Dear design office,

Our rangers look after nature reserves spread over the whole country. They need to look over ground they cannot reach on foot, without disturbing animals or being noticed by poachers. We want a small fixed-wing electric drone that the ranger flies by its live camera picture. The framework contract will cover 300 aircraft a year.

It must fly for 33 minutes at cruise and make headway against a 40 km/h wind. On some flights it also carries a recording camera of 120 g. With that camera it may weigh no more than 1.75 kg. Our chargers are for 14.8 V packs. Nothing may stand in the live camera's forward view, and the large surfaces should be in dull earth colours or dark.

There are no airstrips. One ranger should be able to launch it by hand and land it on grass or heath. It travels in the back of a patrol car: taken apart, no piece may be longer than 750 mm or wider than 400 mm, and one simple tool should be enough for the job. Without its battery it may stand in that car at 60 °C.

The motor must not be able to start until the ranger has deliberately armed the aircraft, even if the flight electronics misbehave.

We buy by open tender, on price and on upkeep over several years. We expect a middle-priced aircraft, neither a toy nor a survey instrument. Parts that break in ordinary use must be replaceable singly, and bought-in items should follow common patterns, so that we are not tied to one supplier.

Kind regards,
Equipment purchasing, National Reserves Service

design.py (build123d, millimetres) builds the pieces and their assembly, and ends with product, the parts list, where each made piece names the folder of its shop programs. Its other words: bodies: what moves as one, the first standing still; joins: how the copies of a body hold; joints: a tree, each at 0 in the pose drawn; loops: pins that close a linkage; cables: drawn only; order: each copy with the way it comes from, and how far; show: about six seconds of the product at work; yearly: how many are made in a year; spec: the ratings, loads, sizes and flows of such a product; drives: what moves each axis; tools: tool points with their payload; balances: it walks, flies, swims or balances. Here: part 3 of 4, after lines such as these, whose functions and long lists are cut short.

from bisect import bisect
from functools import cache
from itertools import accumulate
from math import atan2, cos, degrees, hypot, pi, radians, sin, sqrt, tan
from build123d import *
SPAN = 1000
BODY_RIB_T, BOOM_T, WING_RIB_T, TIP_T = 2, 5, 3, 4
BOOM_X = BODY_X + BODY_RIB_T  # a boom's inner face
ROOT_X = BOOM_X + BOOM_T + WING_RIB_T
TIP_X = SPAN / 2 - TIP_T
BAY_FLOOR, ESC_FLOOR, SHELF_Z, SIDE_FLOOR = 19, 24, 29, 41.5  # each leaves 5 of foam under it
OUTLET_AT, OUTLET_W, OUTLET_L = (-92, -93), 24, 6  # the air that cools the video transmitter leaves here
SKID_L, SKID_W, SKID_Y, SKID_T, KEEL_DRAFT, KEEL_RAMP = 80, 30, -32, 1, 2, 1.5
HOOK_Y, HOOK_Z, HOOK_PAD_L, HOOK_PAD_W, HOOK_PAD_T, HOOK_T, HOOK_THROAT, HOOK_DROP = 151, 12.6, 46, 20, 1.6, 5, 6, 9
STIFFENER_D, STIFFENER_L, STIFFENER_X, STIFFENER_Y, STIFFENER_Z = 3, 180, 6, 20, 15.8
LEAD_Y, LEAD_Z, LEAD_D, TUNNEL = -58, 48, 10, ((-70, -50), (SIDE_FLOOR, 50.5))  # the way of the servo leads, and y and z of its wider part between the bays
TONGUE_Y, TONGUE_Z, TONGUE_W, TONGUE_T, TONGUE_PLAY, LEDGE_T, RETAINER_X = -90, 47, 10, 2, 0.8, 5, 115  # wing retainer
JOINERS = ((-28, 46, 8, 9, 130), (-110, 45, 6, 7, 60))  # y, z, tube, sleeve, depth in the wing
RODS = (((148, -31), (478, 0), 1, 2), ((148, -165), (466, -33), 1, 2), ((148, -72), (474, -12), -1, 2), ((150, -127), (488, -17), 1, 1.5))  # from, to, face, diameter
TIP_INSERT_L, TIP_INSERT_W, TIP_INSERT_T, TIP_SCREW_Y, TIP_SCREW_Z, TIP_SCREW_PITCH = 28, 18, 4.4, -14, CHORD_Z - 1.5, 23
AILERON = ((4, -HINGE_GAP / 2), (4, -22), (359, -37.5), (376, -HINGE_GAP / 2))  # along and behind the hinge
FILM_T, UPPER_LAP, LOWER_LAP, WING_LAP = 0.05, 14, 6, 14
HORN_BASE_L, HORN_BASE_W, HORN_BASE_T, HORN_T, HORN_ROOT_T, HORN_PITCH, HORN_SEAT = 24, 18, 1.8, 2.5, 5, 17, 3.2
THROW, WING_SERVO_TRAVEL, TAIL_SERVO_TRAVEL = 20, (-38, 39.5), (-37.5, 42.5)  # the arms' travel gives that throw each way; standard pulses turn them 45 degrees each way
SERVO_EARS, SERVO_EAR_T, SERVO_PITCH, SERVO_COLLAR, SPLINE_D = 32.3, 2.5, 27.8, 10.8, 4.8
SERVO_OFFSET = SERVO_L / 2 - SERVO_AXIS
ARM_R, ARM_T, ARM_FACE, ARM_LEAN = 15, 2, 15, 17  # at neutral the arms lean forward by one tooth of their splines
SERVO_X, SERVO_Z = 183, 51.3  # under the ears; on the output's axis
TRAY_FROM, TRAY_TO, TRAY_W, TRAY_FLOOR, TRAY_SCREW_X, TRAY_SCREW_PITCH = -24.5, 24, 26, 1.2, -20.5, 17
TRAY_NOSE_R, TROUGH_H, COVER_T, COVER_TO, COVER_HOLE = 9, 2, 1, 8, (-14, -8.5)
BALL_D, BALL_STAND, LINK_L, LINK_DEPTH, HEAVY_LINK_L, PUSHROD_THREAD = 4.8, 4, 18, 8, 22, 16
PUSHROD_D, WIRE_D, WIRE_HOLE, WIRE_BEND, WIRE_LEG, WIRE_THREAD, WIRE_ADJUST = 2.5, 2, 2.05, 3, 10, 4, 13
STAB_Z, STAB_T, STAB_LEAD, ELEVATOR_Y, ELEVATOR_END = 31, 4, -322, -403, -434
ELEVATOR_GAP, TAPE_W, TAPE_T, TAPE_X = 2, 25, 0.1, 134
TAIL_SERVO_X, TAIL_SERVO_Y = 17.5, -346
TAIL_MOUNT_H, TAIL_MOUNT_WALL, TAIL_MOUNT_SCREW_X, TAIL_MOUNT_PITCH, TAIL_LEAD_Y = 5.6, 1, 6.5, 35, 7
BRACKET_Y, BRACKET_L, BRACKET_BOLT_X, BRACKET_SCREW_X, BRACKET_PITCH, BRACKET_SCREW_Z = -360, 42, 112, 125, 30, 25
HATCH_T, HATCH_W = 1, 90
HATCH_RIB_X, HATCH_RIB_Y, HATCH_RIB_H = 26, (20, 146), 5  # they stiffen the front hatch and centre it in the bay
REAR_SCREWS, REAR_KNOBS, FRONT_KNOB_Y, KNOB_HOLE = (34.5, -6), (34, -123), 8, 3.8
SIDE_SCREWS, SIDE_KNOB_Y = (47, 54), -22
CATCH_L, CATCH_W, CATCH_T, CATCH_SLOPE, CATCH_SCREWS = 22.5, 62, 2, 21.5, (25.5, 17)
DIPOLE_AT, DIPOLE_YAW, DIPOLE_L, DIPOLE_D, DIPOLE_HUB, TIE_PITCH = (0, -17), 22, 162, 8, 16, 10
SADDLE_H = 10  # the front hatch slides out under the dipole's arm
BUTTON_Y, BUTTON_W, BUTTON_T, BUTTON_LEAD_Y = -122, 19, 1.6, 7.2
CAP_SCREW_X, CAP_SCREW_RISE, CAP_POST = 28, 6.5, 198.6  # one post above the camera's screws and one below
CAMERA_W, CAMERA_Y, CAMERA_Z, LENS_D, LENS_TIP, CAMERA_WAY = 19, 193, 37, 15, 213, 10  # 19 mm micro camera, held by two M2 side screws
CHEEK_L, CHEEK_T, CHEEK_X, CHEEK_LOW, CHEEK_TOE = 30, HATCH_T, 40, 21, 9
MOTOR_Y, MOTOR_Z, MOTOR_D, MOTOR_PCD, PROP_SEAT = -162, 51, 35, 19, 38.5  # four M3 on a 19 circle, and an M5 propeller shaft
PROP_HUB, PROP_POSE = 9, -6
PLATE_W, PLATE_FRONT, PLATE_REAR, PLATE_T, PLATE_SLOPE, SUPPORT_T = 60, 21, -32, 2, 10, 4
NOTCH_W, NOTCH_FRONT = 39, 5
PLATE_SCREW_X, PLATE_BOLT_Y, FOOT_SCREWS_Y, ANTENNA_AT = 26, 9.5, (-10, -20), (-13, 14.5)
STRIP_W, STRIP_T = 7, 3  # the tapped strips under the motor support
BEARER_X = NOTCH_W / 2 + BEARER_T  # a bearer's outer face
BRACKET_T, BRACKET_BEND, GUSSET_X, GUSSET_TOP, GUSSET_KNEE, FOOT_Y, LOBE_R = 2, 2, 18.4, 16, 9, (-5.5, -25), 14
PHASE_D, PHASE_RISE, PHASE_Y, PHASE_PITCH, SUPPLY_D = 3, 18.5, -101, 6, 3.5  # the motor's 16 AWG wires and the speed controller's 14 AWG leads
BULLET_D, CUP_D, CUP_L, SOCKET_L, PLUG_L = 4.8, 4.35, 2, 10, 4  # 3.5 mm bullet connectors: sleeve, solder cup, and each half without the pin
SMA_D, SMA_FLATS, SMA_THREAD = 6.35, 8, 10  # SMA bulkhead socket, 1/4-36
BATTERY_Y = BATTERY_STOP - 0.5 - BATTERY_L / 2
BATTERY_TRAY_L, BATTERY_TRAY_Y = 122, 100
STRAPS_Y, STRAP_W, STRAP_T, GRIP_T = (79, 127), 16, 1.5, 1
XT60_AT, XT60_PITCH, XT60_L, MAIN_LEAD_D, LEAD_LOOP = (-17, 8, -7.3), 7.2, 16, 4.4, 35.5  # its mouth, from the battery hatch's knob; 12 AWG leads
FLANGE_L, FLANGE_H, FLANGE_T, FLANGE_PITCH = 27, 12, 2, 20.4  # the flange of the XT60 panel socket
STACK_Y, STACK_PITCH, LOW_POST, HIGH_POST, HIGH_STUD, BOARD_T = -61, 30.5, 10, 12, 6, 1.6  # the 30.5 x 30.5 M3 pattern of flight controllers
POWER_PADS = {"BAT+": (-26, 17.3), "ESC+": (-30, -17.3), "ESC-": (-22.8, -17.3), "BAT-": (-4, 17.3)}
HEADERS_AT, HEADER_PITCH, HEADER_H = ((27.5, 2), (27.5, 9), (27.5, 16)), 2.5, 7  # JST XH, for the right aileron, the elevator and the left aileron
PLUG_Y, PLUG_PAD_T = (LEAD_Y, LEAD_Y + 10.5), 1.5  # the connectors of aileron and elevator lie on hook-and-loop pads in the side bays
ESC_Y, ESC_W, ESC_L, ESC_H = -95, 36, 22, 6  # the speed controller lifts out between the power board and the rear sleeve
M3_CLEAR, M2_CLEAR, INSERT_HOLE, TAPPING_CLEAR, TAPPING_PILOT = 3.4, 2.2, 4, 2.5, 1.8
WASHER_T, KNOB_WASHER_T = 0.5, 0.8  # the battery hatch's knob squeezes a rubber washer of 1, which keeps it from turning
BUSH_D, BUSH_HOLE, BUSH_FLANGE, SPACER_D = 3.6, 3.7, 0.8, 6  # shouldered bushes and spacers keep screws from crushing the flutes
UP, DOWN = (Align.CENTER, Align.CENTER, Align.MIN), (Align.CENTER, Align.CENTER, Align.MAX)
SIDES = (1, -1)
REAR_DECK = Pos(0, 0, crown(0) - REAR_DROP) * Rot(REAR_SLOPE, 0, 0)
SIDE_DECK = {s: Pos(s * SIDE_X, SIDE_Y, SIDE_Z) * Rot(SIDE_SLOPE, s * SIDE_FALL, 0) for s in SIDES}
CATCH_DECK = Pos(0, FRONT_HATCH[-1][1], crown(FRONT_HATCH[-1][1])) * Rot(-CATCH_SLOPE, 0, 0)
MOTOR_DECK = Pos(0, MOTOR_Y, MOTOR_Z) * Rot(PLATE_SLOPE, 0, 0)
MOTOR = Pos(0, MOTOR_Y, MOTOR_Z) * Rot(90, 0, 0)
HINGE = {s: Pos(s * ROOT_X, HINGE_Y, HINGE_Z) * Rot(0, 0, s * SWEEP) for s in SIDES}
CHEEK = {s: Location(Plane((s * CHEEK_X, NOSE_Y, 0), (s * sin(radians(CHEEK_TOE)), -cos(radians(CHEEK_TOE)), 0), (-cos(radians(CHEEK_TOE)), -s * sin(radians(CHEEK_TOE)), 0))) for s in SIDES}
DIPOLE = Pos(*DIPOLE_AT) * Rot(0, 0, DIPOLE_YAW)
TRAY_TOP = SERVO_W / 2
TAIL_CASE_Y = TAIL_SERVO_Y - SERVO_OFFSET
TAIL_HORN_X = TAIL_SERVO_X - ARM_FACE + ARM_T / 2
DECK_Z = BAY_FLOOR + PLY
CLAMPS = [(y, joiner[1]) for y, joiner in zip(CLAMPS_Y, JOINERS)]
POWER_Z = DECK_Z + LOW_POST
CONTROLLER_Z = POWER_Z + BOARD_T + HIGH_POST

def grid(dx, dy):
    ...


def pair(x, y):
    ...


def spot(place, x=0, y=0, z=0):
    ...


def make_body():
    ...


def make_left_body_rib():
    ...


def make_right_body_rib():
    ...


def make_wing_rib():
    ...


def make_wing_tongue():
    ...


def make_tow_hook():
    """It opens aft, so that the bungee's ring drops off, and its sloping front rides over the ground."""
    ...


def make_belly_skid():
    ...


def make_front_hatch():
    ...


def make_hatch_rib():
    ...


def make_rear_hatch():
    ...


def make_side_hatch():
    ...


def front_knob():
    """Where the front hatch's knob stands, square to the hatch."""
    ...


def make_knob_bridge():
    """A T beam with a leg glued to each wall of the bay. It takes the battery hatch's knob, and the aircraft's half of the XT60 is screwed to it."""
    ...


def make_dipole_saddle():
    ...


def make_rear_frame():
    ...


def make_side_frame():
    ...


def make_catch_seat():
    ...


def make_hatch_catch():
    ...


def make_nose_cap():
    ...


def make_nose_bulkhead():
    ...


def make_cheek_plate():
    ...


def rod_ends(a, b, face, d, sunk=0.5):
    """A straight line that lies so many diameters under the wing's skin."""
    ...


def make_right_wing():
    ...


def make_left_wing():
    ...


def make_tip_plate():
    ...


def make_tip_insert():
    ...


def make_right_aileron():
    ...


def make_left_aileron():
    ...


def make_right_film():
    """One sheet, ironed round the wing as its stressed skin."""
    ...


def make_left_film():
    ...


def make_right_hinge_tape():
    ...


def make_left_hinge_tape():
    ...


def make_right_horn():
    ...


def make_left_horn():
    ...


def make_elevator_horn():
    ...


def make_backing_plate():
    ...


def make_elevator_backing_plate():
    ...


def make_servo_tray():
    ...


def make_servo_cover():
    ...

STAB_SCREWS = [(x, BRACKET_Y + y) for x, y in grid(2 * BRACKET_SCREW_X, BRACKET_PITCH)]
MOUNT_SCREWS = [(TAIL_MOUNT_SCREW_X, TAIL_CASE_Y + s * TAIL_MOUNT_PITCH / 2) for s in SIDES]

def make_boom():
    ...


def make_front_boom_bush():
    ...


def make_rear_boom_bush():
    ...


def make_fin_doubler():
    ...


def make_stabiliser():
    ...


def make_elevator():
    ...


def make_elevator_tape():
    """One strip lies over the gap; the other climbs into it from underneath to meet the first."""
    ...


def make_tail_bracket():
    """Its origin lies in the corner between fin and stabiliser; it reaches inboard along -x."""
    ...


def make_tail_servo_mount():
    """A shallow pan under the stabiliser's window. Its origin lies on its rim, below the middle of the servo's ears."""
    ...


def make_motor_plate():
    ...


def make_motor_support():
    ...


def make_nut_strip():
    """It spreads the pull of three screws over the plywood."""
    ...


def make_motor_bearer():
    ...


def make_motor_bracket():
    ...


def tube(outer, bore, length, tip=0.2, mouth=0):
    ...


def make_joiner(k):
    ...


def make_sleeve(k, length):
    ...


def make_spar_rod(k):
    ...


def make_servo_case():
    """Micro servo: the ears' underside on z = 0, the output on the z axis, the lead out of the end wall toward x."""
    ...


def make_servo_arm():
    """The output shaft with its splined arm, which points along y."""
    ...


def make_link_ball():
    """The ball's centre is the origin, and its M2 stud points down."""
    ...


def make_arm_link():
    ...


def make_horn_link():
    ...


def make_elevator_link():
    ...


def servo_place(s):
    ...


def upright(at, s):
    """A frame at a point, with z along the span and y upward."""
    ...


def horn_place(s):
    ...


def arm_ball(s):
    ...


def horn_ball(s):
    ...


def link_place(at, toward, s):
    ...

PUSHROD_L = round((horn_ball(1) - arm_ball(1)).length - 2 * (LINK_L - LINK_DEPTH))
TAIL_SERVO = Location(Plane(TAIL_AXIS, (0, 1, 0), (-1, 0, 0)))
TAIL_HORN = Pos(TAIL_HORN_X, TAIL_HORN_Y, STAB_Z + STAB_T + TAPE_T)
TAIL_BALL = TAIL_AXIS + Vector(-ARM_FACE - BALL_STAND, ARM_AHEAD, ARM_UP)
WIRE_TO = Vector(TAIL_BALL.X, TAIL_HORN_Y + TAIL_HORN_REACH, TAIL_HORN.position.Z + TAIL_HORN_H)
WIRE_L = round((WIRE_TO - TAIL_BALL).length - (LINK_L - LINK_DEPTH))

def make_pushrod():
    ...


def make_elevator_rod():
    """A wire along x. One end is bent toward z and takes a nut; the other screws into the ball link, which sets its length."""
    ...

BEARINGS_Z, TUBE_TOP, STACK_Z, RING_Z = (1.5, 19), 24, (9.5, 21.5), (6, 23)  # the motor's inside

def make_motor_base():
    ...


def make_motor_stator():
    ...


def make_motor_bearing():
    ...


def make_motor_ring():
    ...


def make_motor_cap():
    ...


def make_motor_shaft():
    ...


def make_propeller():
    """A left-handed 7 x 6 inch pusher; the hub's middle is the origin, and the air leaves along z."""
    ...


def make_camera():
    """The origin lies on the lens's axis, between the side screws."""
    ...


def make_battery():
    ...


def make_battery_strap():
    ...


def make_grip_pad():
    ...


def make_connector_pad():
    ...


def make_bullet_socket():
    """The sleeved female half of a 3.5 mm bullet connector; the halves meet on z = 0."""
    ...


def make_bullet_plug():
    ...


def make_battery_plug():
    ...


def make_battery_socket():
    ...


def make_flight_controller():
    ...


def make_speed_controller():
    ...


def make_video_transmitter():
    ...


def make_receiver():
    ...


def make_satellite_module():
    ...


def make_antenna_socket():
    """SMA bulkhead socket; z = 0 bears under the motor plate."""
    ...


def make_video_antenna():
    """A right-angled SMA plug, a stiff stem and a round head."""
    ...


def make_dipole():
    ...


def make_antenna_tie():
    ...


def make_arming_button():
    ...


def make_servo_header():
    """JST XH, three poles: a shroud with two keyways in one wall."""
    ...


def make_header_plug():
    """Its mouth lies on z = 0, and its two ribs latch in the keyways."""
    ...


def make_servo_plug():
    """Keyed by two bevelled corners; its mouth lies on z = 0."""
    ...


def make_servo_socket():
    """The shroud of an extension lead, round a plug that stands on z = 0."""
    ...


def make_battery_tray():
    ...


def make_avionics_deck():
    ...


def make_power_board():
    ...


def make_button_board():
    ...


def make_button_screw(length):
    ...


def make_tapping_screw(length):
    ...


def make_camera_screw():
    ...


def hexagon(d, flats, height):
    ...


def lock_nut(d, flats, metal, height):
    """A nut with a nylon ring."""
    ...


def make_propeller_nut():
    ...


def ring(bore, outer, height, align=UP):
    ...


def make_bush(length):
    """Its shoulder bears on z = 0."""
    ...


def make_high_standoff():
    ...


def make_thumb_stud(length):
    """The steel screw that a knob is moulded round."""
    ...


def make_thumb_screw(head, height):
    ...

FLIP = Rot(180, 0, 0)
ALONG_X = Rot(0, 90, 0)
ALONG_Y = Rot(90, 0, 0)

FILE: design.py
ON_HATCH, ON_BUSH = Pos(0, 0, HATCH_T), Pos(0, 0, BUSH_FLANGE)
STACK = [Pos(x, STACK_Y + y) for x, y in grid(STACK_PITCH, STACK_PITCH)]
FEET = [MOTOR_DECK * Pos(x, y, BRACKET_T) for at in FOOT_SCREWS_Y for x, y in pair(PLATE_SCREW_X, at)]
PLATE_BOLTS = [MOTOR_DECK * Pos(*at) for at in pair(PLATE_SCREW_X, PLATE_BOLT_Y)]
SIDE_HOLES = [SIDE_DECK[s] * Pos(*at) for s in SIDES for at in grid(*SIDE_SCREWS)]
REAR_HOLES = [REAR_DECK * Pos(*at) for at in pair(*REAR_SCREWS) + pair(*REAR_KNOBS)]
CATCH_HOLES = [CATCH_DECK * Pos(*at) for at in pair(*CATCH_SCREWS)]
TIP_HOLES = [upright((s * SPAN / 2, TIP_SCREW_Y + k * TIP_SCREW_PITCH / 2, TIP_SCREW_Z), s) for s in SIDES for k in SIDES]
FIN_HOLES = [upright((s * (BOOM_X + BOOM_T), BRACKET_Y + k * BRACKET_PITCH / 2, BRACKET_SCREW_Z), s) for s in SIDES for k in SIDES]
TRAY = {s: Pos(s * SERVO_X, LEAD_Y, SERVO_Z) * Rot(0, 0, 90 - 90 * s) for s in SIDES}
CORNER = {s: Pos(s * BOOM_X, BRACKET_Y, STAB_Z) * Rot(0, 0, 90 - 90 * s) for s in SIDES}
ELEVATOR_HINGE = Pos(0, ELEVATOR_Y, STAB_Z + STAB_T)
TAIL_MOUNT = Pos(TAIL_SERVO_X, TAIL_CASE_Y, STAB_Z)
PROPELLER = MOTOR * Rot(0, 0, PROP_POSE)
BATTERY = Pos(0, BATTERY_Y, DECK_Z + GRIP_T)
PACK_Z = POWER_Z + BOARD_T + MAIN_LEAD_D / 2 + 0.1  # the battery rail's leads lie level with their pads
XT60 = front_knob() * Pos(*XT60_AT)
ESC_AT = (0, ESC_Y, ESC_FLOOR + PLUG_PAD_T)
BULLETS = [Pos(k * PHASE_PITCH, PHASE_Y, ESC_AT[2] + 0.8 + SOCKET_L) for k in (-1, 0, 1)]
# The board has the socket for plus and the plug for minus, so that the speed controller cannot be connected the wrong way round.
SUPPLY = [Pos(0, STACK_Y, POWER_Z + BOARD_T - CUP_L + length) * Pos(*POWER_PADS[name]) * turn for name, length, turn in (("ESC+", SOCKET_L, Pos()), ("ESC-", PLUG_L, FLIP))]

THUMB_SCREWS = [at * ON_HATCH for at in REAR_HOLES[2:] + [SIDE_DECK[s] * Pos(0, SIDE_KNOB_Y) for s in SIDES]]
KNOB = front_knob() * ON_HATCH * Pos(0, 0, KNOB_WASHER_T)
CLAMP_HOLES = [upright((s * (BOOM_X + BOOM_T), y, z), s) for s in SIDES for y, z in CLAMPS]
ARMS = [upright(at.position, s) * Rot(0, 0, -s * ARM_LEAN) for at, s in ((servo_place(1), 1), (servo_place(-1), -1), (TAIL_SERVO, -1))]
HEADERS = [Pos(x, STACK_Y + y, POWER_Z + BOARD_T) for x, y in HEADERS_AT]
SADDLE = REAR_DECK * DIPOLE * ON_HATCH
BUTTON = REAR_DECK * Pos(0, BUTTON_Y, HATCH_T)
VTX_AT, RECEIVER_AT, SATELLITE_AT = (OUTLET_AT[0], -76, SIDE_FLOOR), (86, -69, SIDE_FLOOR), (87, -87, SIDE_FLOOR)
SERVO_PLUGS = [Location(Plane((s * 105, y, SIDE_FLOOR + PLUG_PAD_T + 2), (0, s, 0), (-s, 0, 0))) for s, y in ((1, PLUG_Y[0]), (-1, PLUG_Y[0]), (1, PLUG_Y[1]))]
SERVO_PLUGS.append(Location(Plane(spot(TAIL_MOUNT, -1.5, -2, TAIL_MOUNT_WALL - TAIL_MOUNT_H + 2), (0, 1, 0), (1, 0, 0))))
WIRE, TAIL_LINK = link_place(WIRE_TO, TAIL_BALL, 1), link_place(TAIL_BALL, WIRE_TO, -1)


def across(x, s=1):
    """The frame of a flat piece that stands on edge at x, with its thickness toward s."""
    return upright((x, 0, 0), s)


def rod_place(k, s):
    a, b = (Vector(s * p.X, p.Y, p.Z) for p in rod_ends(*RODS[k]))
    return Location(Plane((a + b) / 2, z_dir=b - a))


if __name__ == "__main__":
    m3_6, m3_10, tapping, long_tapping = make_button_screw(6), make_button_screw(10), make_tapping_screw(6.5), make_tapping_screw(9.5)
    insert, bush, m3_nut, m2_nut = ring(3, INSERT_HOLE, 4, DOWN), make_bush(STAB_T), lock_nut(3, 5.5, 2.4, 4), lock_nut(2, 4, 1.6, 2.2)
    boom, tip_plate, side_hatch, side_frame, cheek, doubler = make_boom(), make_tip_plate(), make_side_hatch(), make_side_frame(), make_cheek_plate(), make_fin_doubler()
    servo_case, servo_arm, ball, thumb_screw, plug = make_servo_case(), make_servo_arm(), make_link_ball(), make_thumb_screw(9, 8), make_servo_plug()
    assembly = Compound(children=[
        Pos() * make_body(),  # Body-1
        Pos(0, SKID_Y, 0) * make_belly_skid(),  # Belly skid-1
        Pos(0, HOOK_Y, HOOK_Z) * make_tow_hook(),  # Tow hook-1
        *[Pos(s * STIFFENER_X, STIFFENER_Y, STIFFENER_Z) * ALONG_Y * tube(STIFFENER_D, STIFFENER_D - 1, STIFFENER_L) for s in SIDES],  # Nose stiffener
        Pos(0, *JOINERS[0][:2]) * ALONG_X * make_sleeve(0, 2 * BOOM_X),  # Front body sleeve-1
        Pos(0, *JOINERS[1][:2]) * ALONG_X * make_sleeve(1, 2 * BOOM_X),  # Rear body sleeve-1
        Pos(0, *JOINERS[0][:2]) * ALONG_X * make_joiner(0),  # Front joiner-1
        Pos(0, *JOINERS[1][:2]) * ALONG_X * make_joiner(1),  # Rear joiner-1
        across(BOOM_X, -1) * make_right_body_rib(),  # Right body rib-1
        across(-BOOM_X) * make_left_body_rib(),  # Left body rib-1
        *[Pos(s * RETAINER_X, TONGUE_Y, TONGUE_Z) * insert for s in SIDES],  # Retainer insert
        *[at * Pos(0, 0, -BOOM_T - BODY_RIB_T) * insert for at in CLAMP_HOLES],  # Clamp insert
        *[Pos(s * RETAINER_X, TONGUE_Y, TONGUE_Z + TONGUE_T) * m3_6 for s in SIDES],  # Wing retaining screw, nylon patch
        # nose
        Pos() * make_nose_bulkhead(),  # Nose bulkhead-1
        Pos() * make_nose_cap(),  # Nose cap-1
        *[CHEEK[s] * Pos(0, 0, -CHEEK_T * (s > 0)) * cheek for s in SIDES],  # Cheek plate
        Pos(0, CAMERA_Y, CAMERA_Z) * make_camera(),  # Camera-1
        *[upright((s * (CAMERA_W / 2 + 2), CAMERA_Y, CAMERA_Z), s) * make_camera_screw() for s in SIDES],  # Camera screw
        *[Pos(s * CAP_SCREW_X, CAP_POST + 2, CAMERA_Z + s * CAP_SCREW_RISE) * Rot(-90, 0, 0) * long_tapping for s in SIDES],  # Nose screw
        # hatches
        Pos() * make_front_hatch(),  # Front hatch-1
        *[across(x) * make_hatch_rib() for x in (HATCH_RIB_X, -HATCH_RIB_X - HATCH_T)],  # Hatch rib
        REAR_DECK * make_rear_hatch(),  # Rear hatch-1
        *[SIDE_DECK[s] * side_hatch for s in SIDES],  # Side hatch
        REAR_DECK * make_rear_frame(),  # Rear frame-1
        *[SIDE_DECK[s] * side_frame for s in SIDES],  # Side frame
        front_knob() * make_knob_bridge(),  # Knob bridge-1
        CATCH_DECK * make_catch_seat(),  # Catch seat-1
        CATCH_DECK * make_hatch_catch(),  # Hatch catch-1
        *[at * insert for at in SIDE_HOLES + CATCH_HOLES + REAR_HOLES + [front_knob()]],  # Hatch insert
        *[at * Pos(0, 0, t) * m3_6 for holes, t in ((SIDE_HOLES, HATCH_T), (CATCH_HOLES, CATCH_T)) for at in holes],  # Hatch screw
        *[at * ON_HATCH * m3_6 for at in REAR_HOLES[:2]],  # Orange hatch screw
        *[at * thumb_screw for at in THUMB_SCREWS],  # Thumb screw
        *[at * make_thumb_stud(6) for at in THUMB_SCREWS],  # Thumb screw stud
        *[SIDE_DECK[s] * Pos(0, SIDE_KNOB_Y) * FLIP * m3_nut for s in SIDES],  # Knob nut
        front_knob() * ON_HATCH * ring(3, 10, KNOB_WASHER_T),  # Knob washer-1
        KNOB * make_thumb_screw(12, 13),  # Battery hatch knob-1
        KNOB * make_thumb_stud(8),  # Knob stud-1
        SADDLE * make_dipole_saddle(),  # Dipole saddle-1
        SADDLE * Pos(0, 0, SADDLE_H) * make_dipole(),  # Receiver antenna-1
        *[SADDLE * Pos(s * TIE_PITCH / 2, 0, SADDLE_H) * make_antenna_tie() for s in SIDES],  # Antenna tie
        BUTTON * make_button_board(),  # Button board-1
        BUTTON * Pos(0, 0, BUTTON_T) * make_arming_button(),  # Arming button-1
        # bays
        Pos(0, BATTERY_TRAY_Y, BAY_FLOOR) * make_battery_tray(),  # Battery tray-1
        *[Pos(0, y, DECK_Z) * make_grip_pad() for y in STRAPS_Y],  # Grip pad
        BATTERY * make_battery(),  # Battery-1
        *[Pos(0, y, BAY_FLOOR) * make_battery_strap() for y in STRAPS_Y],  # Battery strap
        XT60 * make_battery_plug(),  # Battery plug-1
        XT60 * make_battery_socket(),  # Battery socket-1
        *[XT60 * Pos(*at) * Rot(-90, 0, 0) * tapping for at in pair(FLANGE_PITCH / 2, 0)],  # Socket screw
        Pos(0, STACK_Y, BAY_FLOOR) * make_avionics_deck(),  # Avionics deck-1
        *[at * Pos(0, 0, BAY_FLOOR) * FLIP * m3_6 for at in STACK],  # Deck screw, thread lock
        *[at * Pos(0, 0, DECK_Z) * hexagon(3, 5.5, LOW_POST) for at in STACK],  # Low standoff
        Pos(0, STACK_Y, POWER_Z) * make_power_board(),  # Power board-1
        *[at * make_servo_header() for at in HEADERS],  # Servo header
        *[at * Pos(0, 0, 2) * make_header_plug() for at in HEADERS],  # Header plug
        *[at * Pos(0, 0, POWER_Z + BOARD_T) * make_high_standoff() for at in STACK],  # High standoff, thread lock
        Pos(0, STACK_Y, CONTROLLER_Z) * make_flight_controller(),  # Flight controller-1
        *[at * Pos(0, 0, CONTROLLER_Z + BOARD_T) * m3_6 for at in STACK],  # Controller screw, thread lock
        Pos(ESC_AT) * make_speed_controller(),  # Speed controller-1
        *[Pos(s * ESC_W / 4, ESC_Y, ESC_FLOOR) * Rot(0, 0, 90) * make_connector_pad() for s in SIDES],  # Speed controller pad
        *[at * make_bullet_socket() for at in SUPPLY],  # Supply socket
        *[at * make_bullet_plug() for at in SUPPLY],  # Supply plug
        Pos(VTX_AT) * make_video_transmitter(),  # Video transmitter-1
        Pos(RECEIVER_AT) * make_receiver(),  # Receiver-1
        Pos(SATELLITE_AT) * make_satellite_module(),  # Satellite module-1
        *[Pos(*spot(at)[:2], SIDE_FLOOR) * make_connector_pad() for at in SERVO_PLUGS[:3]],  # Connector pad
        *[at * make_servo_socket() for at in SERVO_PLUGS],  # Servo socket
        *[at * plug for at in SERVO_PLUGS],  # Servo plug
        # propeller drive
        MOTOR_DECK * Pos(0, 0, -PLATE_T - SUPPORT_T) * make_motor_support(),  # Motor support-1
        *[across(x) * make_motor_bearer() for x in (NOTCH_W / 2, -BEARER_X)],  # Motor bearer
        MOTOR_DECK * Pos(0, 0, -PLATE_T) * make_motor_plate(),  # Motor plate-1
        *[at * m3_10 for at in PLATE_BOLTS],  # Plate bolt, thread lock
        *[MOTOR_DECK * Pos(s * PLATE_SCREW_X, 0, -PLATE_T - SUPPORT_T - STRIP_T) * make_nut_strip() for s in SIDES],  # Nut strip
        MOTOR_DECK * Pos(*ANTENNA_AT, -PLATE_T) * make_antenna_socket(),  # Antenna socket-1
        MOTOR_DECK * Pos(*ANTENNA_AT) * hexagon(SMA_D, SMA_FLATS, 1.6),  # Antenna nut-1
        MOTOR_DECK * Pos(*ANTENNA_AT, SMA_THREAD - PLATE_T - 6) * make_video_antenna(),  # Video antenna-1
        MOTOR * make_motor_bracket(),  # Motor bracket-1
        *[at * make_button_screw(12) for at in FEET],  # Bracket screw, thread lock
        *[MOTOR * at * Pos(0, 0, -BRACKET_T) * FLIP * m3_6 for at in PolarLocations(MOTOR_PCD / 2, 4, 45).local_locations],  # Motor screw, thread lock
        *[at * make_bullet_socket() for at in BULLETS],  # Motor socket
        *[at * make_bullet_plug() for at in BULLETS],  # Motor plug
        MOTOR * make_motor_base(),  # Motor base-1
        MOTOR * make_motor_stator(),  # Motor stator-1
        *[MOTOR * Pos(0, 0, z) * make_motor_bearing() for z in BEARINGS_Z],  # Motor bearing
        PROPELLER * make_motor_ring(),  # Motor rotor-1
        PROPELLER * make_motor_cap(),  # Motor cap-1
        PROPELLER * make_motor_shaft(),  # Motor shaft-1
        PROPELLER * Pos(0, 0, PROP_SEAT + PROP_HUB / 2) * make_propeller(),  # Propeller-1
        PROPELLER * Pos(0, 0, PROP_SEAT + PROP_HUB) * make_propeller_nut(),  # Propeller nut-1
        # wings, the right one first
        Pos() * make_right_wing(),  # Right wing-1
        Pos() * make_left_wing(),  # Left wing-1
        *[across(x) * make_wing_rib() for x in (ROOT_X - WING_RIB_T, -ROOT_X)],  # Wing rib
        *[Pos(s * ROOT_X, TONGUE_Y, TONGUE_Z) * Rot(0, 0, 90 * s) * make_wing_tongue() for s in SIDES],  # Wing tongue
        *[Pos(s * (ROOT_X + (JOINERS[0][4] - WING_RIB_T) / 2), *JOINERS[0][:2]) * ALONG_X * make_sleeve(0, JOINERS[0][4] + WING_RIB_T) for s in SIDES],  # Front wing sleeve
        *[Pos(s * (ROOT_X + (JOINERS[1][4] - WING_RIB_T) / 2), *JOINERS[1][:2]) * ALONG_X * make_sleeve(1, JOINERS[1][4] + WING_RIB_T) for s in SIDES],  # Rear wing sleeve
        *[rod_place(0, s) * make_spar_rod(0) for s in SIDES],  # Front spar rod
        *[rod_place(1, s) * make_spar_rod(1) for s in SIDES],  # Rear spar rod
        *[rod_place(2, s) * make_spar_rod(2) for s in SIDES],  # Lower spar rod
        *[rod_place(3, s) * make_spar_rod(3) for s in SIDES],  # Middle spar rod
        Pos() * make_right_film(),  # Right wing film-1
        Pos() * make_left_film(),  # Left wing film-1
        Pos() * make_right_hinge_tape(),  # Right hinge tape-1
        Pos() * make_left_hinge_tape(),  # Left hinge tape-1
        *[upright((s * TIP_X, TIP_SCREW_Y, TIP_SCREW_Z), s) * make_tip_insert() for s in SIDES],  # Tip insert
        *[across(x) * tip_plate for x in (TIP_X, -TIP_X - TIP_T)],  # Tip plate
        *[at * bush for at in TIP_HOLES],  # Tip bush
        *[at * ON_BUSH * long_tapping for at in TIP_HOLES],  # Tip screw
        *[TRAY[s] * make_servo_tray() for s in SIDES],  # Servo tray
        *[TRAY[s] * Pos(0, 0, TRAY_TOP) * face * make_servo_cover() for s, face in ((1, Pos()), (-1, Pos(0, 0, COVER_T) * FLIP))],  # Servo cover
        *[TRAY[s] * Pos(TRAY_SCREW_X, y, TRAY_TOP + COVER_T) * tapping for s in SIDES for y, _ in pair(TRAY_SCREW_PITCH / 2, 0)],  # Cover screw
        *[at * servo_case for at in (servo_place(1), servo_place(-1), TAIL_SERVO)],  # Servo case
        *[at * servo_arm for at in ARMS],  # Servo arm
        HINGE[1] * make_right_aileron(),  # Right aileron-1
        HINGE[-1] * make_left_aileron(),  # Left aileron-1
        Pos(horn_place(1).position) * make_right_horn(),  # Right horn-1
        Pos(horn_place(-1).position) * make_left_horn(),  # Left horn-1
        TAIL_HORN * make_elevator_horn(),  # Elevator horn-1
        *[horn_place(s) * Pos(0, 0, -HORN_SEAT - FILM_T) * make_backing_plate() for s in SIDES],  # Backing plate
        TAIL_HORN * Pos(0, 0, -STAB_T - TAPE_T) * make_elevator_backing_plate(),  # Elevator backing plate-1
        *[at * Pos(*xy, HORN_BASE_T) * tapping for at in (horn_place(1), horn_place(-1), TAIL_HORN) for xy in pair(HORN_PITCH / 2, 0)],  # Horn screw
        *[upright(arm_ball(s), s) * ball for s in SIDES],  # Arm ball
        *[upright(horn_ball(s), s) * ball for s in SIDES],  # Horn ball
        *[upright(at(s), s) * Pos(0, 0, -BALL_STAND - t) * FLIP * m2_nut for at, t in ((arm_ball, ARM_T), (horn_ball, HORN_T)) for s in SIDES],  # Ball nut
        *[link_place(arm_ball(s), horn_ball(s), s) * make_arm_link() for s in SIDES],  # Arm link
        *[link_place(horn_ball(s), arm_ball(s), s) * make_horn_link() for s in SIDES],  # Horn link
        *[link_place((arm_ball(s) + horn_ball(s)) / 2, horn_ball(s), s) * ALONG_X * make_pushrod() for s in SIDES],  # Pushrod
        *[link_place(a(s), b(s), s) * Pos(end, 0, 0) * ALONG_X * hexagon(PUSHROD_D, 5, 1.25) for s in SIDES for a, b, end in ((arm_ball, horn_ball, HEAVY_LINK_L), (horn_ball, arm_ball, LINK_L))],  # Link nut
        # booms and tail
        *[across(x) * boom for x in (BOOM_X, -BOOM_X - BOOM_T)],  # Boom
        *[across(x) * make_front_boom_bush() for x in (BOOM_X, -BOOM_X - BOOM_T)],  # Front boom bush
        *[across(x) * make_rear_boom_bush() for x in (BOOM_X, -BOOM_X - BOOM_T)],  # Rear boom bush
        *[at * ring(3.2, 7, WASHER_T) for at in CLAMP_HOLES],  # Clamp washer
        *[at * Pos(0, 0, WASHER_T) * make_button_screw(12) for at in CLAMP_HOLES],  # Boom clamp screw, nylon patch
        *[across(x) * doubler for x in (BOOM_X - STAB_T, -BOOM_X)],  # Fin doubler
        Pos(0, 0, STAB_Z) * make_stabiliser(),  # Stabiliser-1
        Pos(0, 0, STAB_Z) * make_elevator(),  # Elevator-1
        ELEVATOR_HINGE * make_elevator_tape(),  # Elevator tape-1
        *[CORNER[s] * make_tail_bracket() for s in SIDES],  # Tail bracket
        *[Pos(s * BRACKET_BOLT_X, BRACKET_Y, STAB_Z) * insert for s in SIDES],  # Tail insert
        *[Pos(s * BRACKET_BOLT_X, BRACKET_Y, STAB_Z) * ring(3.2, SPACER_D, STAB_T) for s in SIDES],  # Tail spacer
        *[Pos(s * BRACKET_BOLT_X, BRACKET_Y, STAB_Z + STAB_T) * ring(3.2, 16, 1) for s in SIDES],  # Tail washer
        *[Pos(s * BRACKET_BOLT_X, BRACKET_Y, STAB_Z + STAB_T + 1) * m3_10 for s in SIDES],  # Tail bolt, nylon patch
        *[Pos(*at, STAB_Z + STAB_T) * bush for at in STAB_SCREWS + MOUNT_SCREWS],  # Stabiliser bush
        *[Pos(*at, STAB_Z + STAB_T) * ON_BUSH * long_tapping for at in STAB_SCREWS],  # Stabiliser screw
        *[at * make_bush(BOOM_T) for at in FIN_HOLES],  # Fin bush
        *[at * ON_BUSH * make_tapping_screw(13) for at in FIN_HOLES],  # Fin screw
        TAIL_MOUNT * make_tail_servo_mount(),  # Tail servo mount-1
        *[Pos(*at, STAB_Z + STAB_T) * ON_BUSH * long_tapping for at in MOUNT_SCREWS],  # Mount screw
        *[TAIL_SERVO * Pos(x - SERVO_OFFSET, 0, SERVO_EAR_T) * long_tapping for x, _ in pair(SERVO_PITCH / 2, 0)],  # Servo screw
        WIRE * make_elevator_rod(),  # Elevator rod-1
        WIRE * Pos(0, 0, TAIL_HORN_X - WIRE_TO.X + HORN_T / 2 + 0.2) * m2_nut,  # Rod nut-1
        TAIL_LINK * make_elevator_link(),  # Elevator link-1
        TAIL_LINK * Pos(LINK_L, 0, 0) * ALONG_X * hexagon(WIRE_D, 4, 1),  # Elevator link nut-1
        upright(TAIL_BALL, -1) * ball,  # Elevator ball-1
        upright(TAIL_BALL, -1) * Pos(0, 0, -BALL_STAND - ARM_T) * FLIP * m2_nut,  # Elevator ball nut-1
    ])


# ================================================================ the product
PX, NX, PY, NY, PZ, NZ = [1, 0, 0], [-1, 0, 0], [0, 1, 0], [0, -1, 0], [0, 0, 1], [0, 0, -1]
HANDS = ((1, "right", 1), (-1, "left", 2))  # side, its name, the number of its copies
BLACK, OLIVE, KHAKI, SAND = "#26262a plastic", "#4b5841 plastic", "#77693f plastic", "#99896a paint"
MOTOR_NAME = "brushless outrunner motor 2812, 1300 KV, 14.8 V 40 A, shaft M5"
SERVO_NAME = "digital micro servo, metal gears, 5 V 1.2 A, 0.45 N m, 0.11 s per 60 degrees"
LINK_NAME, HEAVY_LINK_NAME = "ball link M2.5, ball 4.8 on an M2 stud", "heavy ball link M2.5, ball 4.8 on an M2 stud"
TAIL_LINK_NAME = "ball link M2, ball 4.8 on an M2 stud"
THUMB_NAME, KNOB_NAME = "knurled thumb screw M3 x 6, nylon head 9 on a steel screw, with nylon patch", "knurled thumb screw M3 x 8, nylon head 12 on a steel screw"


def made(material, finish, *names, **more):
    return {name: {"folder": name.lower().replace(" ", "_"), "material": material, "finish": finish, **more} for name in names}


def bought(name, sold_as, material, finish, grams=None, **more):
    return {name: {"bought": sold_as, "material": material, "finish": finish, **({"grams": grams} if grams else {}), **more}}


def standard(size, *names, finish="blackened steel"):
    return {name: {"bought": size, "finish": finish} for name in names}


def thread(male, d, start, end):
    return {"male": male, "d": d, "pitch": {2: 0.4, 2.5: 0.45, 3: 0.5, 5: 0.8, SMA_D: 0.7}[d], "from": list(start), "to": list(end)}


def along_z(male, d, start, end, x=0, y=0):
    return thread(male, d, (x, y, start), (x, y, end))


def copies(name, *numbers):
    return [f"{name}-{k}" for k in numbers or (1,)]


def axis_of(place, sign=1):
    return [round(sign * v, 5) for v in place.z_axis.direction]


def put(way, travel, *names):
    return {"put": list(names), "from": way, "travel": travel}


def group(name, first, *steps):
    return {"group": name, "steps": [{"put": first if isinstance(first, list) else [first]}, *steps]}


def cable(d, colour, *corners):
    """A lead along straight runs, bent to a little over three diameters at each corner."""
    corners = [Vector(c) for c in corners]
    runs = [(b - a).normalized() for a, b in zip(corners, corners[1:])]
    through = [(corners[0], runs[0])]
    for corner, before, after in zip(corners[1:], runs, runs[1:]):
        reach = 3.3 * d * tan(radians(before.get_angle(after)) / 2)
        through += [(corner - before * reach, before), (corner + after * reach, after)]
    through.append((corners[-1], runs[-1]))
    return {"d": d, "finish": f"{colour} rubber", "through": [["airframe", [round(v, 2) for v in at], [round(v, 3) for v in way]] for at, way in through]}


def pad(name):
    """Where a power lead lies on its pad."""
    x, y = POWER_PADS[name]
    return (x, STACK_Y + y, PACK_Z)


def header_plug(k):
    """The last corners of a servo lead, which comes down into its plug."""
    x, y, z = spot(HEADERS[k], 0, 0, 9.5)
    return (x, y, z + 13), (x, y, z)


def side_bay_leads(k, y_out, y_in):
    """In a side bay, each lead runs past its connector and turns back into it, so that the pair lifts out to be parted."""
    s, (_, y, low) = -SERVO_PLUGS[k].z_axis.direction.X, spot(SERVO_PLUGS[k])
    high = low + 8.7
    from_wing = (s * 124, y_out, LEAD_Z), (s * 114, y - 3, high), (s * 83, y - 3, high), (s * 83, y, low), spot(SERVO_PLUGS[k], z=14)
    to_board = spot(SERVO_PLUGS[k], z=-8), (s * 119, y, low), (s * 119, y + 2, high), (s * 88, y + 2, high), (s * 75, y_in, LEAD_Z - 1), (s * 37, y_in, LEAD_Z - 1)
    return from_wing, to_board


def servo_connector(k):
    return group(f"servo connector {k}", f"Servo socket-{k}", put(axis_of(SERVO_PLUGS[k - 1]), 12, f"Servo plug-{k}")), put(PZ, 40, f"@servo connector {k}")


def wing_steps(s, hand, k):
    """A wing panel with its spars, servo, aileron and tip plate."""
    Hand, out, inward, two = hand.title(), [s, 0, 0], [-s, 0, 0], (2 * k - 1, 2 * k)
    fore, aft = ([round(way * v, 5) for v in (arm_ball(s) - horn_ball(s)).normalized()] for way in SIDES)
    return [
        group(f"{hand} linkage", f"Pushrod-{k}",
              put(fore, 20, f"Link nut-{two[0]}"), put(fore, 15, f"Arm link-{k}", f"Arm ball-{k}"), put(aft, 20, f"Link nut-{two[1]}"), put(aft, 15, f"Horn link-{k}", f"Horn ball-{k}")),
        group(f"{hand} wing", f"{Hand} wing-1",
              put(PZ, 20, f"Front spar rod-{k}", f"Middle spar rod-{k}", f"Rear spar rod-{k}"), put(NZ, 20, f"Lower spar rod-{k}", f"Tip insert-{k}"),
              {"put": [f"{Hand} wing film-1"], "in_place": "wound"}, *[put(list(-HINGE[s].y_axis.direction), 25, f"{Hand} {name}-1") for name in ("hinge tape", "aileron")],
              put(inward, 140, f"Front wing sleeve-{k}", f"Rear wing sleeve-{k}"), put(inward, 30, f"Wing tongue-{k}"), put(inward, 45, f"Wing rib-{k}"),
              put(PZ, 25, f"Servo tray-{k}"), put(PZ, 25, f"Servo case-{k}", f"Servo arm-{k}"), put(PZ, 15, f"Servo cover-{k}"), put(PZ, 15, *copies("Cover screw", *two)),
              put(NZ, 20, f"Backing plate-{k}"), put(PZ, 20, f"{Hand} horn-1"), put(PZ, 30, *copies("Horn screw", *two)),
              put(out, 9, f"@{hand} linkage"), put(inward, 4, f"Ball nut-{k}", f"Ball nut-{k + 2}"),
              put(out, 20, f"Tip plate-{k}"), put(out, 20, *copies("Tip bush", *two)), put(out, 20, *copies("Tip screw", *two)))]


SPAR_ROD = ("glass-fibre rod 2", "glass fibre", "#d5dcc8 plastic", 2)
FILM = ("polyester laminating film 0.05, hot-melt coated", "PET", "#77693f clear")
BUSH = ("nylon shoulder washer 2.4 x 3.6 x 3.8", "PA6", BLACK)
HOOK_AND_LOOP = ("self-adhesive hook-and-loop pad 16 x 9, both halves", "webbing", "black fabric")
BULLET_SOCKET, BULLET_PLUG = ("bullet connector 3.5 mm, 60 A, female, sleeved", "brass", BLACK, 0.6), ("bullet connector 3.5 mm, 60 A, male, sleeved", "brass", BLACK, 0.5)
pieces = {
    **made("foam", OLIVE, "Body"), **made("foam", KHAKI, "Right wing", "Left wing"), **made("cedar", SAND, "Right aileron", "Left aileron"),
    **made("PP", BLACK, "Boom", "Fin doubler", "Stabiliser", "Elevator", "Tip plate", "Front boom bush", "Rear boom bush"),
    **made("ASA", BLACK, "Front hatch", "Hatch rib", "Rear hatch", "Side hatch", "Servo cover", "Cheek plate", "Belly skid"),
    **made("PETG", BLACK, "Right body rib", "Left body rib", "Rear frame", "Side frame", "Knob bridge", "Catch seat", "Hatch catch", "Nose cap", "Nose bulkhead"),
    **made("PETG", BLACK, "Servo tray", "Tip insert", "Tail bracket", "Tail servo mount", "Dipole saddle", "Tow hook"),

    **made("PETG", BLACK, "Right horn", "Left horn", "Elevator horn", "Backing plate", "Elevator backing plate"),
    **made("plywood", "plywood", "Battery tray", "Avionics deck"), **made("plywood", "black paint", "Motor support", "Wing rib"), **made("plywood", "#4b5841 paint", "Motor bearer"),
    **made("aluminium 5052-H32", "aluminium", "Nut strip", threads=[along_z(False, 3, STRIP_T, 0, 0, y) for y in (PLATE_BOLT_Y, *FOOT_SCREWS_Y)]),
    **made("aluminium 5052-H32", "black anodised", "Motor plate", "Motor bracket"), **made("aluminium 5052-H32", "aluminium", "Wing tongue"),
    **made("stainless steel 304", "blackened steel", "Pushrod", threads=[along_z(True, PUSHROD_D, s * PUSHROD_L / 2, s * (PUSHROD_L / 2 - PUSHROD_THREAD)) for s in SIDES]),
    **made("stainless steel 304", "stainless steel", "Elevator rod", threads=[along_z(True, WIRE_D, WIRE_LEG, WIRE_LEG - WIRE_THREAD), thread(True, WIRE_D, (WIRE_L, 0, 0), (WIRE_L - WIRE_ADJUST, 0, 0))]),
    **made("FR4", "green plastic", "Power board"), **made("FR4", "#24406e plastic", "Button board"),
    # pultruded stock, sold cut to length
    **bought("Front joiner", "carbon tube 8 x 6", "carbon fibre", "black plastic", 19), **bought("Rear joiner", "carbon tube 6 x 5", "carbon fibre", "black plastic", 5.5),
    **bought("Front body sleeve", "carbon joiner sleeve 9 x 8.1, 278 long", "carbon fibre", "black plastic", 5), **bought("Rear body sleeve", "carbon joiner sleeve 7 x 6.2, 278 long", "carbon fibre", "black plastic", 4),
    **bought("Front wing sleeve", "carbon joiner sleeve 9 x 8.1, 133 long", "carbon fibre", "black plastic", 2.4), **bought("Rear wing sleeve", "carbon joiner sleeve 7 x 6.2, 63 long", "carbon fibre", "black plastic", 1),
    **bought("Nose stiffener", "carbon tube 3 x 2", "carbon fibre", "black plastic", 1.2),
    **bought("Front spar rod", *SPAR_ROD), **bought("Rear spar rod", *SPAR_ROD), **bought("Lower spar rod", *SPAR_ROD),
    **bought("Middle spar rod", "glass-fibre rod 1.5", "glass fibre", "#a3a67f plastic", 1.2),
    **bought("Right wing film", *FILM, flexible=True), **bought("Left wing film", *FILM, flexible=True),
    **bought("Right hinge tape", *FILM, flexible=True), **bought("Left hinge tape", *FILM, flexible=True),
    **bought("Elevator tape", "polypropylene hinge film 25 x 0.1, two strips", "PP", BLACK, flexible=True),
    # propeller drive
    **bought("Motor base", MOTOR_NAME, "aluminium", "black paint", 11, threads=[along_z(False, 3, 0, 4.5, *tuple(at.position)[:2]) for at in PolarLocations(MOTOR_PCD / 2, 4, 45).local_locations]),
    **bought("Motor stator", MOTOR_NAME, "copper", "copper", 30), **bought("Motor bearing", MOTOR_NAME, "steel", "steel", 1.8),
    **bought("Motor rotor", MOTOR_NAME, "steel", "blackened steel", 18), **bought("Motor cap", MOTOR_NAME, "aluminium", "#c0281e paint", 5),
    **bought("Motor shaft", MOTOR_NAME, "steel", "steel", 8, threads=[along_z(True, 5, PROP_SEAT + 20, PROP_SEAT + 6)]),
    **bought("Propeller", "pusher propeller 7 x 6 inch, bore 5", "glass-filled nylon", "#a9b2b8 plastic", 9),
    **bought("Propeller nut", "flanged self-locking propeller nut M5", "aluminium", "black paint", 2, threads=[along_z(False, 5, 0, 9)]),
    # servos and linkages
    **bought("Servo case", SERVO_NAME, "ABS", BLACK, 18), **bought("Servo arm", SERVO_NAME, "PA6", "white plastic", 2),
    **bought("Arm ball", HEAVY_LINK_NAME, "steel", "steel", threads=[along_z(True, 2, -BALL_STAND - 5, -BALL_STAND)]),
    **bought("Horn ball", LINK_NAME, "steel", "blackened steel", threads=[along_z(True, 2, -BALL_STAND - 5, -BALL_STAND)]),
    **bought("Arm link", HEAVY_LINK_NAME, "PA6", BLACK, threads=[thread(False, 2.5, (HEAVY_LINK_L, 0, 0), (LINK_L - LINK_DEPTH - 1.5, 0, 0))]),
    **bought("Horn link", LINK_NAME, "PA6", BLACK, threads=[thread(False, 2.5, (LINK_L, 0, 0), (LINK_L - LINK_DEPTH - 1.5, 0, 0))]),
    **bought("Elevator ball", TAIL_LINK_NAME, "steel", "steel", threads=[along_z(True, 2, -BALL_STAND - 5, -BALL_STAND)]),
    **bought("Elevator link", TAIL_LINK_NAME, "PA6", BLACK, threads=[thread(False, WIRE_D, (LINK_L, 0, 0), (LINK_L - LINK_DEPTH - 1.5, 0, 0))]),
    # electrics
    # A flight pack has no cut-off board and no fuse, which would take the controls with the motor; the speed controller limits current and discharge.
    **bought("Battery", "lithium polymer battery 4S, 14.8 V, 4.5 Ah, 30 C, with thermistor and balance socket", "lithium polymer", "#31435e plastic", 450),
    **bought("Battery strap", "hook-and-loop strap 16 x 1.5", "webbing", "black fabric", 3, flexible=True),
    **bought("Grip pad", "self-adhesive grip pad 1 mm", "rubber", "black rubber"), **bought("Connector pad", *HOOK_AND_LOOP), **bought("Speed controller pad", *HOOK_AND_LOOP),
    **bought("Motor socket", *BULLET_SOCKET), **bought("Motor plug", *BULLET_PLUG), **bought("Supply socket", *BULLET_SOCKET), **bought("Supply plug", *BULLET_PLUG),
    **bought("Battery plug", "XT60 connector 60 A, female, with grip sheath", "PA6", "yellow plastic", 3.5), **bought("Battery socket", "XT60 panel connector 60 A, male, with flange", "PA6", "yellow plastic", 4.5),
    **bought("Flight controller", "flight controller 5 V 0.5 A, 30.5 pattern, with gyro, barometer and log card", "FR4", "#2a2f6a plastic", 9),
    **bought("Speed controller", "brushless speed controller 50 A, 2 to 6 cells, with active brake, current limit, low-voltage cut-off, heat sink and capacitor", "aluminium", "#8f1d1d plastic", 28),
    **bought("Video transmitter", "video transmitter 5.8 GHz, 5 V 2.5 W, with finned heat sink, low power until armed", "aluminium", "aluminium", 12),
    **bought("Receiver", "radio control receiver 868 MHz, 5 V 0.1 A", "FR4", "green plastic", 1.5),
    **bought("Satellite module", "satellite receiver with patch antenna, 5 V 0.05 A", "ceramic", "#c9b79a plastic", 8),
    **bought("Camera", "FPV camera 19 mm, 5 V 0.2 A", "ABS", BLACK, 8, threads=[thread(False, 2, (s * CAMERA_W / 2, 0, 0), (s * 5.5, 0, 0)) for s in SIDES]),
    **bought("Antenna socket", "SMA bulkhead socket on 1.13 coaxial lead", "brass", "brass", 3, threads=[along_z(True, SMA_D, SMA_THREAD, 1)]),
    **bought("Antenna nut", "SMA nut 1/4-36 with lock teeth", "brass", "blackened steel", threads=[along_z(False, SMA_D, 0, 1.6)]),
    **bought("Video antenna", "video antenna 5.8 GHz, right-angled SMA", "ABS", BLACK, 7, threads=[along_z(False, SMA_D, 0, 6)]),
    **bought("Receiver antenna", "dipole antenna 868 MHz", "TPU", "#3a4038 plastic", 3),
    **bought("Antenna tie", "cable tie 2.5", "PA6", "#8fd6a0 plastic", flexible=True),
    **bought("Arming button", "round tactile switch 11 x 3.6, momentary, sealed, surface mount, 12 V 50 mA", "stainless steel", "stainless steel", 1.5),
    **bought("Servo header", "JST XH header, 3 poles, shrouded and keyed, 3 A", "PA6", "white plastic"),
    **bought("Header plug", "JST XH plug, 3 poles, keyed, 3 A", "PA6", "white plastic"), **bought("Servo plug", "servo plug, 3 poles, keyed, 3 A", "PA6", BLACK),
    **bought("Servo socket", "servo extension socket, 3 poles, keyed, 3 A", "PA6", BLACK),
    # fasteners
    **standard("ISO7380 M3x6", "Hatch screw", "Deck screw, thread lock", "Controller screw, thread lock", "Motor screw, thread lock", "Wing retaining screw, nylon patch"),
    **standard("ISO7380 M3x6", "Orange hatch screw", finish="#e8893a paint"), **standard("ISO7380 M3x10", "Tail bolt, nylon patch"),
    **standard("ISO7380 M3x10", "Plate bolt, thread lock", finish="stainless steel"), **standard("ISO7380 M3x12", "Bracket screw, thread lock", finish="stainless steel"),
    **standard("TAPPING 2.2x6.5", "Cover screw", "Horn screw", "Socket screw"), **standard("TAPPING 2.2x13", "Fin screw"), **standard("ISO7045 M2x5", "Camera screw"),
    **standard("TAPPING 2.2x9.5", "Nose screw", "Tip screw", "Stabiliser screw", "Mount screw", "Servo screw"),
    **standard("INSERT M3x4", "Retainer insert", "Hatch insert", "Tail insert", "Clamp insert", finish="brass"), **standard("ISO4035 M2.5", "Link nut"), **standard("ISO4035 M2", "Elevator link nut"),
    **standard("ISO7380 M3x12", "Boom clamp screw, nylon patch"), **standard("ISO7089 M3", "Clamp washer"),
    **standard("ISO10511 M3", "Knob nut"), **standard("ISO10511 M2", "Ball nut", "Rod nut", "Elevator ball nut"),
    **bought("Thumb screw", THUMB_NAME, "PA6", BLACK), **bought("Thumb screw stud", THUMB_NAME, "steel", "zinc steel", threads=[along_z(True, 3, 0, -6)]),
    **bought("Battery hatch knob", KNOB_NAME, "PA6", BLACK), **bought("Knob stud", KNOB_NAME, "steel", "zinc steel", threads=[along_z(True, 3, 0, -8)]),
    **bought("Knob washer", "EPDM washer 3 x 10 x 1", "rubber EPDM", "black rubber"),
    **bought("Tail spacer", "nylon spacer 3.2 x 6 x 4", "PA6", BLACK), **bought("Stabiliser bush", *BUSH), **bought("Tip bush", *BUSH),
    **bought("Fin bush", "nylon shoulder washer 2.4 x 3.6 x 4.8", "PA6", BLACK), **bought("Tail washer", "nylon washer 3.2 x 16 x 1", "PA6", "#3c3c40 plastic"),
    **bought("Low standoff", "aluminium hexagon standoff M3 x 10, tapped through", "aluminium", "aluminium", 0.5, threads=[along_z(False, 3, 0, LOW_POST)]),
    **bought("High standoff, thread lock", "aluminium hexagon standoff M3 x 12 with stud", "aluminium", "aluminium", 0.8, threads=[along_z(True, 3, -HIGH_STUD, 0), along_z(False, 3, HIGH_POST, HIGH_POST - 6)]),
}

bodies = {"airframe": ["Body-1"], "propeller": ["Motor rotor-1", "Motor cap-1", "Motor shaft-1", "Propeller-1", "Propeller nut-1"],
          "elevator servo": ["Servo arm-3", "Elevator ball-1", "Elevator ball nut-1"], "elevator rod": ["Elevator rod-1", "Rod nut-1", "Elevator link-1", "Elevator link nut-1"],
          "elevator": ["Elevator-1", "Elevator horn-1", "Elevator backing plate-1", *copies("Horn screw", 5, 6)]}
joints = [{"name": "propeller", "type": "hinge", "on": "airframe", "moves": "propeller", "at": [0, MOTOR_Y - sum(STACK_Z) / 2, MOTOR_Z], "axis": NY},
          {"name": "elevator servo", "type": "hinge", "on": "airframe", "moves": "elevator servo", "at": list(spot(TAIL_SERVO, z=SERVO_COLLAR - 3)), "axis": PX, "range": list(TAIL_SERVO_TRAVEL)},
          {"name": "elevator rod", "type": "ball", "on": "elevator servo", "moves": "elevator rod", "at": list(TAIL_BALL), "axis": PX, "range": {"tilt": [-10, 10], "lean": [-10, 10], "turn": [-60, 60]}},
          {"name": "elevator", "type": "hinge", "on": "airframe", "moves": "elevator", "at": list(spot(ELEVATOR_HINGE)), "axis": PX, "range": [-THROW, THROW], "flexes": "Elevator tape-1"}]
loops = [{"between": ["elevator rod", "elevator"], "at": [TAIL_HORN_X, WIRE_TO.Y, WIRE_TO.Z], "axis": PX}]
# The speed controller's electric brake stops the propeller before landing, and the ground then pushes it level; there is no holding brake.
drives = [{"joint": "propeller", "by": ["Motor stator-1", "Motor rotor-1"], "rated": 0.15, "peak": 0.29, "speed": 114000, "brake": False},
          {"joint": "elevator servo", "by": ["Servo case-3", "Servo arm-3"], "rated": 0.15, "peak": 0.45, "speed": 545, "brake": False}]
joins = [[name, "Body-1", "glue"] for name in (
    "Belly skid-1", "Tow hook-1", *copies("Nose stiffener", 1, 2), "Front body sleeve-1", "Rear body sleeve-1", "Right body rib-1", "Left body rib-1", "Nose bulkhead-1", *copies("Cheek plate", 1, 2),
    "Rear frame-1", *copies("Side frame", 1, 2), "Knob bridge-1", "Catch seat-1", "Battery tray-1", "Avionics deck-1", "Motor support-1", *copies("Motor bearer", 1, 2),
    *copies("Speed controller pad", 1, 2), "Video transmitter-1", "Receiver-1", "Satellite module-1", *copies("Connector pad", 1, 2, 3))]
joins += [[f"Hatch insert-{k}", frame, "press"] for k, frame in enumerate(4 * ["Side frame-1"] + 4 * ["Side frame-2"] + 2 * ["Catch seat-1"] + 4 * ["Rear frame-1"] + ["Knob bridge-1"], 1)]
joins += [["Button board-1", "Rear hatch-1", "glue"], ["Arming button-1", "Button board-1", "solder"], ["Battery plug-1", "Battery socket-1", "press"]]
joins += [["Elevator tape-1", name, "weld"] for name in ("Stabiliser-1", "Elevator-1")]
joins += [["Dipole saddle-1", "Rear hatch-1", "glue"], ["Servo socket-4", "Tail servo mount-1", "glue"], ["Servo plug-4", "Servo socket-4", "press"]]
for k in (1, 2, 3):
    joins += [[f"Servo header-{k}", "Power board-1", "solder"], [f"Header plug-{k}", f"Servo header-{k}", "press"], [f"Servo plug-{k}", f"Servo socket-{k}", "press"],
              [f"Servo socket-{k}", f"Connector pad-{k}", "glue"], [f"Motor plug-{k}", f"Motor socket-{k}", "press"], [f"Motor socket-{k}", "Speed controller-1", "solder"]]
joins += [["Supply socket-1", "Power board-1", "solder"], ["Supply plug-2", "Power board-1", "solder"]]
for s, hand, k in HANDS:
    Hand = hand.title()
    bodies[f"{hand} servo"] = [f"Servo arm-{k}", f"Arm ball-{k}", f"Ball nut-{k}"]
    bodies[f"{hand} pushrod"] = [f"Pushrod-{k}", f"Arm link-{k}", f"Horn link-{k}", *copies("Link nut", 2 * k - 1, 2 * k)]
    bodies[f"{hand} aileron"] = [f"{Hand} aileron-1", f"{Hand} horn-1", f"Backing plate-{k}", *copies("Horn screw", 2 * k - 1, 2 * k), f"Horn ball-{k}", f"Ball nut-{k + 2}"]
    joints += [{"name": f"{hand} servo", "type": "hinge", "on": "airframe", "moves": f"{hand} servo", "at": list(spot(servo_place(s), z=SERVO_COLLAR - 3)), "axis": PX, "range": list(WING_SERVO_TRAVEL)},
               {"name": f"{hand} pushrod", "type": "ball", "on": f"{hand} servo", "moves": f"{hand} pushrod", "at": list(arm_ball(s)), "axis": PX, "range": {"tilt": [-10, 10], "lean": [-10, 10], "turn": [-60, 60]}},
               {"name": f"{hand} aileron", "type": "hinge", "on": "airframe", "moves": f"{hand} aileron", "at": list(spot(HINGE[s], s * AILERON[3][0] / 2)), "axis": list(HINGE[s].x_axis.direction),
                "range": [-THROW, THROW], "flexes": f"{Hand} hinge tape-1"}]
    loops.append({"between": [f"{hand} pushrod", f"{hand} aileron"], "type": "ball", "at": list(horn_ball(s)), "axis": PX})
    drives.append({"joint": f"{hand} servo", "by": [f"Servo case-{k}", f"Servo arm-{k}"], "rated": 0.15, "peak": 0.45, "speed": 545, "brake": False})
    joins += [[name, f"{Hand} wing-1", "glue"] for name in (f"{Hand} wing film-1", *(f"{n}-{k}" for n in (
        "Wing rib", "Wing tongue", "Front wing sleeve", "Rear wing sleeve", "Front spar rod", "Middle spar rod", "Rear spar rod", "Lower spar rod", "Tip insert", "Servo tray")))]
    joins += [[f"{Hand} hinge tape-1", f"{Hand} {name}-1", "glue"] for name in ("wing film", "aileron")] + [[f"Backing plate-{k}", f"{Hand} aileron-1", "glue"]]
    joins += [[f"{name}-{k}", f"Boom-{k}", "weld"] for name in ("Front boom bush", "Rear boom bush", "Fin doubler")]
    joins += [[f"Motor bearer-{k}", name, "glue"] for name in ("Motor support-1", "Rear body sleeve-1")] + [[name, f"{Hand} body rib-1", "press"] for name in copies("Clamp insert", 2 * k - 1, 2 * k)]
    joins += [[f"Wing tongue-{k}", f"Wing rib-{k}", "glue"], ["Speed controller-1", f"Speed controller pad-{k}", "glue"], [f"Supply plug-{k}", f"Supply socket-{k}", "press"]]
    joins += [[f"Nut strip-{k}", "Motor support-1", "glue"], [f"Retainer insert-{k}", f"{Hand} body rib-1", "press"], [f"Tail insert-{k}", f"Tail bracket-{k}", "press"],
              [f"Servo case-{k}", f"Servo tray-{k}", "glue"], [f"Hatch rib-{k}", "Front hatch-1", "glue"], [f"Grip pad-{k}", "Battery tray-1", "glue"],
              [f"Battery strap-{k}", "Battery-1", "tie"], [f"Battery strap-{k}", "Battery tray-1", "tie"],
              [f"Antenna tie-{k}", "Receiver antenna-1", "tie"], [f"Antenna tie-{k}", "Rear hatch-1", "tie"]]

FOUR = (1, 2, 3, 4)
order = [
    {"put": ["Body-1"]},
    put(PZ, 80, *copies("Nose stiffener", 1, 2)), put(NZ, 20, "Belly skid-1", "Tow hook-1"),
    group("battery tray", "Battery tray-1", put(PZ, 10, *copies("Grip pad", 1, 2)), {"put": copies("Battery strap", 1, 2), "in_place": "tied"}),
    {"put": ["@battery tray"], "path": [[0, 0, 1.5], [0, -10, 0], [0, 0, 70]]},
    # The power board is soldered on the bench to the leads of the battery socket, and the two go in as one; the knob bridge then comes down over the socket.
    group("power board", "Avionics deck-1", put(PZ, 20, *copies("Low standoff", *FOUR)), put(NZ, 20, *copies("Deck screw, thread lock", *FOUR)), put(PZ, 20, "Power board-1"),
          put(PZ, 20, *copies("Servo header", 1, 2, 3), "Supply socket-1", "Supply plug-2", "Battery socket-1"), put(PZ, 20, *copies("High standoff, thread lock", *FOUR))),
    put(PZ, 70, "@power board"),
    group("knob bridge", "Knob bridge-1", put(axis_of(front_knob()), 10, "Hatch insert-15")),
    put(axis_of(front_knob()), 40, "@knob bridge"), put(list(XT60.y_axis.direction), 15, *copies("Socket screw", 1, 2)),
    put(PZ, 40, "Flight controller-1"), put(PZ, 30, *copies("Controller screw, thread lock", *FOUR)), *[put(PZ, 50, f"Header plug-{k}") for k in (1, 2, 3)],
    group("motor mount", "Motor support-1", put(axis_of(MOTOR_DECK, -1), 20, *copies("Motor bearer", 1, 2)), put(axis_of(MOTOR_DECK), 15, "Motor plate-1"),
          put(axis_of(MOTOR_DECK, -1), 25, *copies("Nut strip", 1, 2), "Antenna socket-1"),
          put(axis_of(MOTOR_DECK), 15, *copies("Plate bolt, thread lock", 1, 2), "Antenna nut-1"), put(axis_of(MOTOR_DECK), 15, "Video antenna-1")),
    put(PZ, 40, "@motor mount"),
    put(PX, 2 * BOOM_X + 10, "Front body sleeve-1", "Rear body sleeve-1"),
    *[step for s, hand, k in HANDS for step in (
        group(f"{hand} body rib", f"{hand.title()} body rib-1", put(PZ, 10, f"Retainer insert-{k}"), put([-s, 0, 0], 10, *copies("Clamp insert", 2 * k - 1, 2 * k))), put([s, 0, 0], 40, f"@{hand} body rib"))],
    put(PZ, 40, "Video transmitter-1", "Receiver-1", "Satellite module-1", *copies("Connector pad", 1, 2, 3)),
    *[step for s, hand, k in HANDS for step in (group(f"{hand} frame", f"Side frame-{k}", put(axis_of(SIDE_DECK[s]), 10, *copies("Hatch insert", *range(4 * k - 3, 4 * k + 1)))), put(PZ, 30, f"@{hand} frame"))],
    group("catch seat", "Catch seat-1", put(axis_of(CATCH_DECK), 10, *copies("Hatch insert", 9, 10))), put(PZ, 30, "@catch seat"),
    group("rear frame", "Rear frame-1", put(axis_of(REAR_DECK), 10, *copies("Hatch insert", 11, 12, 13, 14))), put(PZ, 30, "@rear frame"),
    group("motor", ["Motor base-1", "Motor stator-1", *copies("Motor bearing", 1, 2), "Motor rotor-1", "Motor cap-1", "Motor shaft-1"], put(PY, 40, "Motor bracket-1"), put(PY, 15, *copies("Motor screw, thread lock", *FOUR))),
